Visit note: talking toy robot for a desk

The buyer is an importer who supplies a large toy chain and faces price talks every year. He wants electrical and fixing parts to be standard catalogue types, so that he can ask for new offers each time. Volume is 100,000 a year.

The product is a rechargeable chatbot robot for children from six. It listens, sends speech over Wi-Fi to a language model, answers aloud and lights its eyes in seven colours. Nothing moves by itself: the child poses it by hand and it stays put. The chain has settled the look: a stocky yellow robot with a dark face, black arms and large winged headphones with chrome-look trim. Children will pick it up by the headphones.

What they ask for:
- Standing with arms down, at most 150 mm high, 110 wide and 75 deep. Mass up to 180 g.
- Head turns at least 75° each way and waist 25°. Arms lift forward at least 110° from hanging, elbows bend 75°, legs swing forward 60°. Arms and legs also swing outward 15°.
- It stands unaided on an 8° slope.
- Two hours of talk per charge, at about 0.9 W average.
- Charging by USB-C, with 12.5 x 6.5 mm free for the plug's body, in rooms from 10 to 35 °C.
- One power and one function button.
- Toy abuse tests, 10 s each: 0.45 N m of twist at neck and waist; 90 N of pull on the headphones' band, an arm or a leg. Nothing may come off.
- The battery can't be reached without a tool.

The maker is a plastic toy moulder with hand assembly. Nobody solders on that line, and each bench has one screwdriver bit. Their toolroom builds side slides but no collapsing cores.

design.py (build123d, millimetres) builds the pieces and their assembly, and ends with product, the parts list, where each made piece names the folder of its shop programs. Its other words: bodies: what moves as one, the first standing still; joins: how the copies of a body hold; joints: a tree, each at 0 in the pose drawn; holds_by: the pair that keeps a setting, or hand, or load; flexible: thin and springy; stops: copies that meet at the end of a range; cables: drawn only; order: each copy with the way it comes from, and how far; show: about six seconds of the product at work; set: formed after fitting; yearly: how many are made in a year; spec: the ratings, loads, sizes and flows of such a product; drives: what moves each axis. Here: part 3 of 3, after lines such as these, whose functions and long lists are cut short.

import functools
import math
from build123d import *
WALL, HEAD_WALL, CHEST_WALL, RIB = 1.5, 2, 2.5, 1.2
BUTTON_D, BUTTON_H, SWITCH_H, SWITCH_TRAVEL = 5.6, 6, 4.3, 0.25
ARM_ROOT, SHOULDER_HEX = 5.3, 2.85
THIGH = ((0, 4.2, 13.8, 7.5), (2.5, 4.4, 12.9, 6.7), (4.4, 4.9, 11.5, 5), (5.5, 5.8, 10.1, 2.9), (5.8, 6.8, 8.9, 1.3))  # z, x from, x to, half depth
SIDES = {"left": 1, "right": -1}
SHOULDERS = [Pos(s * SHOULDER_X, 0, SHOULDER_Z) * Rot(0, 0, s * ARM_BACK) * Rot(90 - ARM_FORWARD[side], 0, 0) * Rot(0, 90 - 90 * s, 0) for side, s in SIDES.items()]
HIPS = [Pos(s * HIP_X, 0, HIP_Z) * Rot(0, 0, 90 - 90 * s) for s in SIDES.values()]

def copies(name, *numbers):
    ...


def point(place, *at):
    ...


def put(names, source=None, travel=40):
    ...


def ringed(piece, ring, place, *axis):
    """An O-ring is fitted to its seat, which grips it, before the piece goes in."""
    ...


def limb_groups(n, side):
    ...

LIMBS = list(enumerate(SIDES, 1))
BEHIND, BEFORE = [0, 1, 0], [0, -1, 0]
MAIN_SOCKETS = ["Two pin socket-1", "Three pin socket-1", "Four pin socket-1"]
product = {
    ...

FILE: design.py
    "order": [
        *(group for limb in LIMBS for group in limb_groups(*limb)),
        *(ringed(f"Swivel post-{n}", f"Large O-ring-{n}", Pos(), 0, 0, 1) for n in (1, 2)),
        {"group": "padded cell", "steps": [put("Cell-1"), put("Cell pad-1", [0, 0, -1]), put("Cell pad-2", [0, 0, 1])]},
        {"group": "eye board", "steps": [put("Eye board-1"), put("Four pin socket-2", BEHIND)]},
        {"group": "face", "steps": [
            put("Head front-1"), put("Visor-1", BEFORE), put("Face frame-1", BEFORE), put(copies("Eye diffuser", 1, 2), BEHIND),
            put("Light baffle-1", BEHIND), put("@eye board", BEHIND), put(copies("Short screw", 4, 5), BEHIND), put("Four pin plug-2", BEHIND)]},
        {"group": "main board", "steps": [
            put("Main board-1"), put("USB socket-1", BEHIND), *(put([f"Switch-{n}", f"Switch button-{n}"], BEHIND) for n in (1, 2)), put(MAIN_SOCKETS, BEFORE)]},
        {"group": "headphones", "steps": [
            put("Headband-1"), put("Headband trim-1", [0, 0, -1], 50),
            *(step for n, side in LIMBS for out in [SIDES[side]] for step in (
                put(f"Ear ring-{n}", [-out, 0, 0], 20), put(f"{side.title()} wing-1", [out, 0, 0]),
                put(f"Long screw-{n + 10}", [out, 0, 0]), put(f"Ear cup-{n}", [out, 0, 0])))]},
        # The figure is built face down in a nest, which carries the limbs until the back shells are screwed on
        put("Pelvis front-1"), put("@left leg", BEHIND), put("@right leg", BEHIND), put("@ringed Swivel post-1", BEHIND),
        put("Pelvis back-1", BEHIND), put(copies("Short screw", 1, 2), BEHIND),
        put("Chest front-1", BEFORE), put("Chest panel-1", BEFORE), put("@ringed Swivel post-2", BEHIND), put("@left arm", BEHIND, 60), put("@right arm", BEHIND, 60),
        put("Chest back-1", BEHIND), put(copies("Long screw", 5, 6), BEHIND), put("@face", BEFORE, 60), put("@headphones", BEHIND, 60),
        # The head's back lies open beside the face, where the eye lead reaches it
        {"group": "back of the head", "steps": [
            put("Head back-1"), put(["Speaker-1", "Speaker cone-1"], BEFORE, 50), put(["Microphone boot-1", *copies("Button cap", 1, 2)], BEFORE, 50),
            put("@main board", BEFORE, 50), put(["Short screw-3", "Port screw-1"], BEFORE), put("Two pin plug-1", BEFORE),
            put("Cell holder-1", BEFORE), put(copies("Long screw", 13, 14), BEFORE, 50), put("@padded cell", BEFORE),
            put(["Three pin plug-1", "Four pin plug-1"], BEFORE)]},
        put("@back of the head", BEHIND, 60), put(copies("Long screw", *range(7, 11)), BEHIND, 60)],
    "show": [
        {"move": {"power button": SWITCH_TRAVEL}, "seconds": 0.2},
        {"move": {"power button": 0}, "light": True, "seconds": 0.4},
        {"move": {"neck": -50, "waist": -20, "right shoulder.turn": 55, "left shoulder.turn": 35}, "seconds": 1.1},
        {"move": {"right elbow": 40, "right wrist": 90, "left elbow": -35, "function button": SWITCH_TRAVEL}, "seconds": 0.8},
        {"move": {"neck": 50, "waist": 20, "right elbow": -35, "right wrist": 0, "left elbow": 40, "left wrist": -90, "function button": 0}, "seconds": 1.3},
        {"move": {"neck": 0, "waist": 0, "left elbow": 0, "left wrist": 0, "right elbow": 0}, "seconds": 0.8},
        {"move": {"left hip.turn": 45, "left hip.lean": 10, "right hip.turn": -15, "right shoulder.lean": -12, "left shoulder.turn": -70}, "seconds": 0.7},
        {"move": {"left hip.turn": -15, "left hip.lean": 0, "right hip.turn": 45, "right hip.lean": -10,
                  "left shoulder.turn": 55, "left shoulder.lean": 12, "right shoulder.turn": -70, "right shoulder.lean": 0}, "seconds": 0.8},
        {"move": {"left hip.turn": 0, "right hip.turn": 0, "right hip.lean": 0, "left shoulder.turn": 0, "left shoulder.lean": 0, "right shoulder.turn": 0}, "seconds": 0.6}],
    "spec": {"size": [95, 65, 135], "volts": 3.7, "watts": 0.9, "run_hours": 2,
             "loads": [{"joint": "neck", "newton_metres": 0.45}, {"joint": "waist", "newton_metres": 0.45},  # toy abuse tests, 10 s
                       {"on": "Headband-1", "newtons": 90, "way": [0, 0, 1]},
                       {"on": "Shoulder ball-1", "newtons": 90, "way": [1, 0, 0], "at": point(SHOULDERS[0], ARM_ROOT + WALL, 0, 0)},
                       {"on": "Thigh-1", "newtons": 90, "way": [1, 0, 0], "at": point(HIPS[0], THIGH[0][2], 0, 0)}],
             "grams": 150},
}
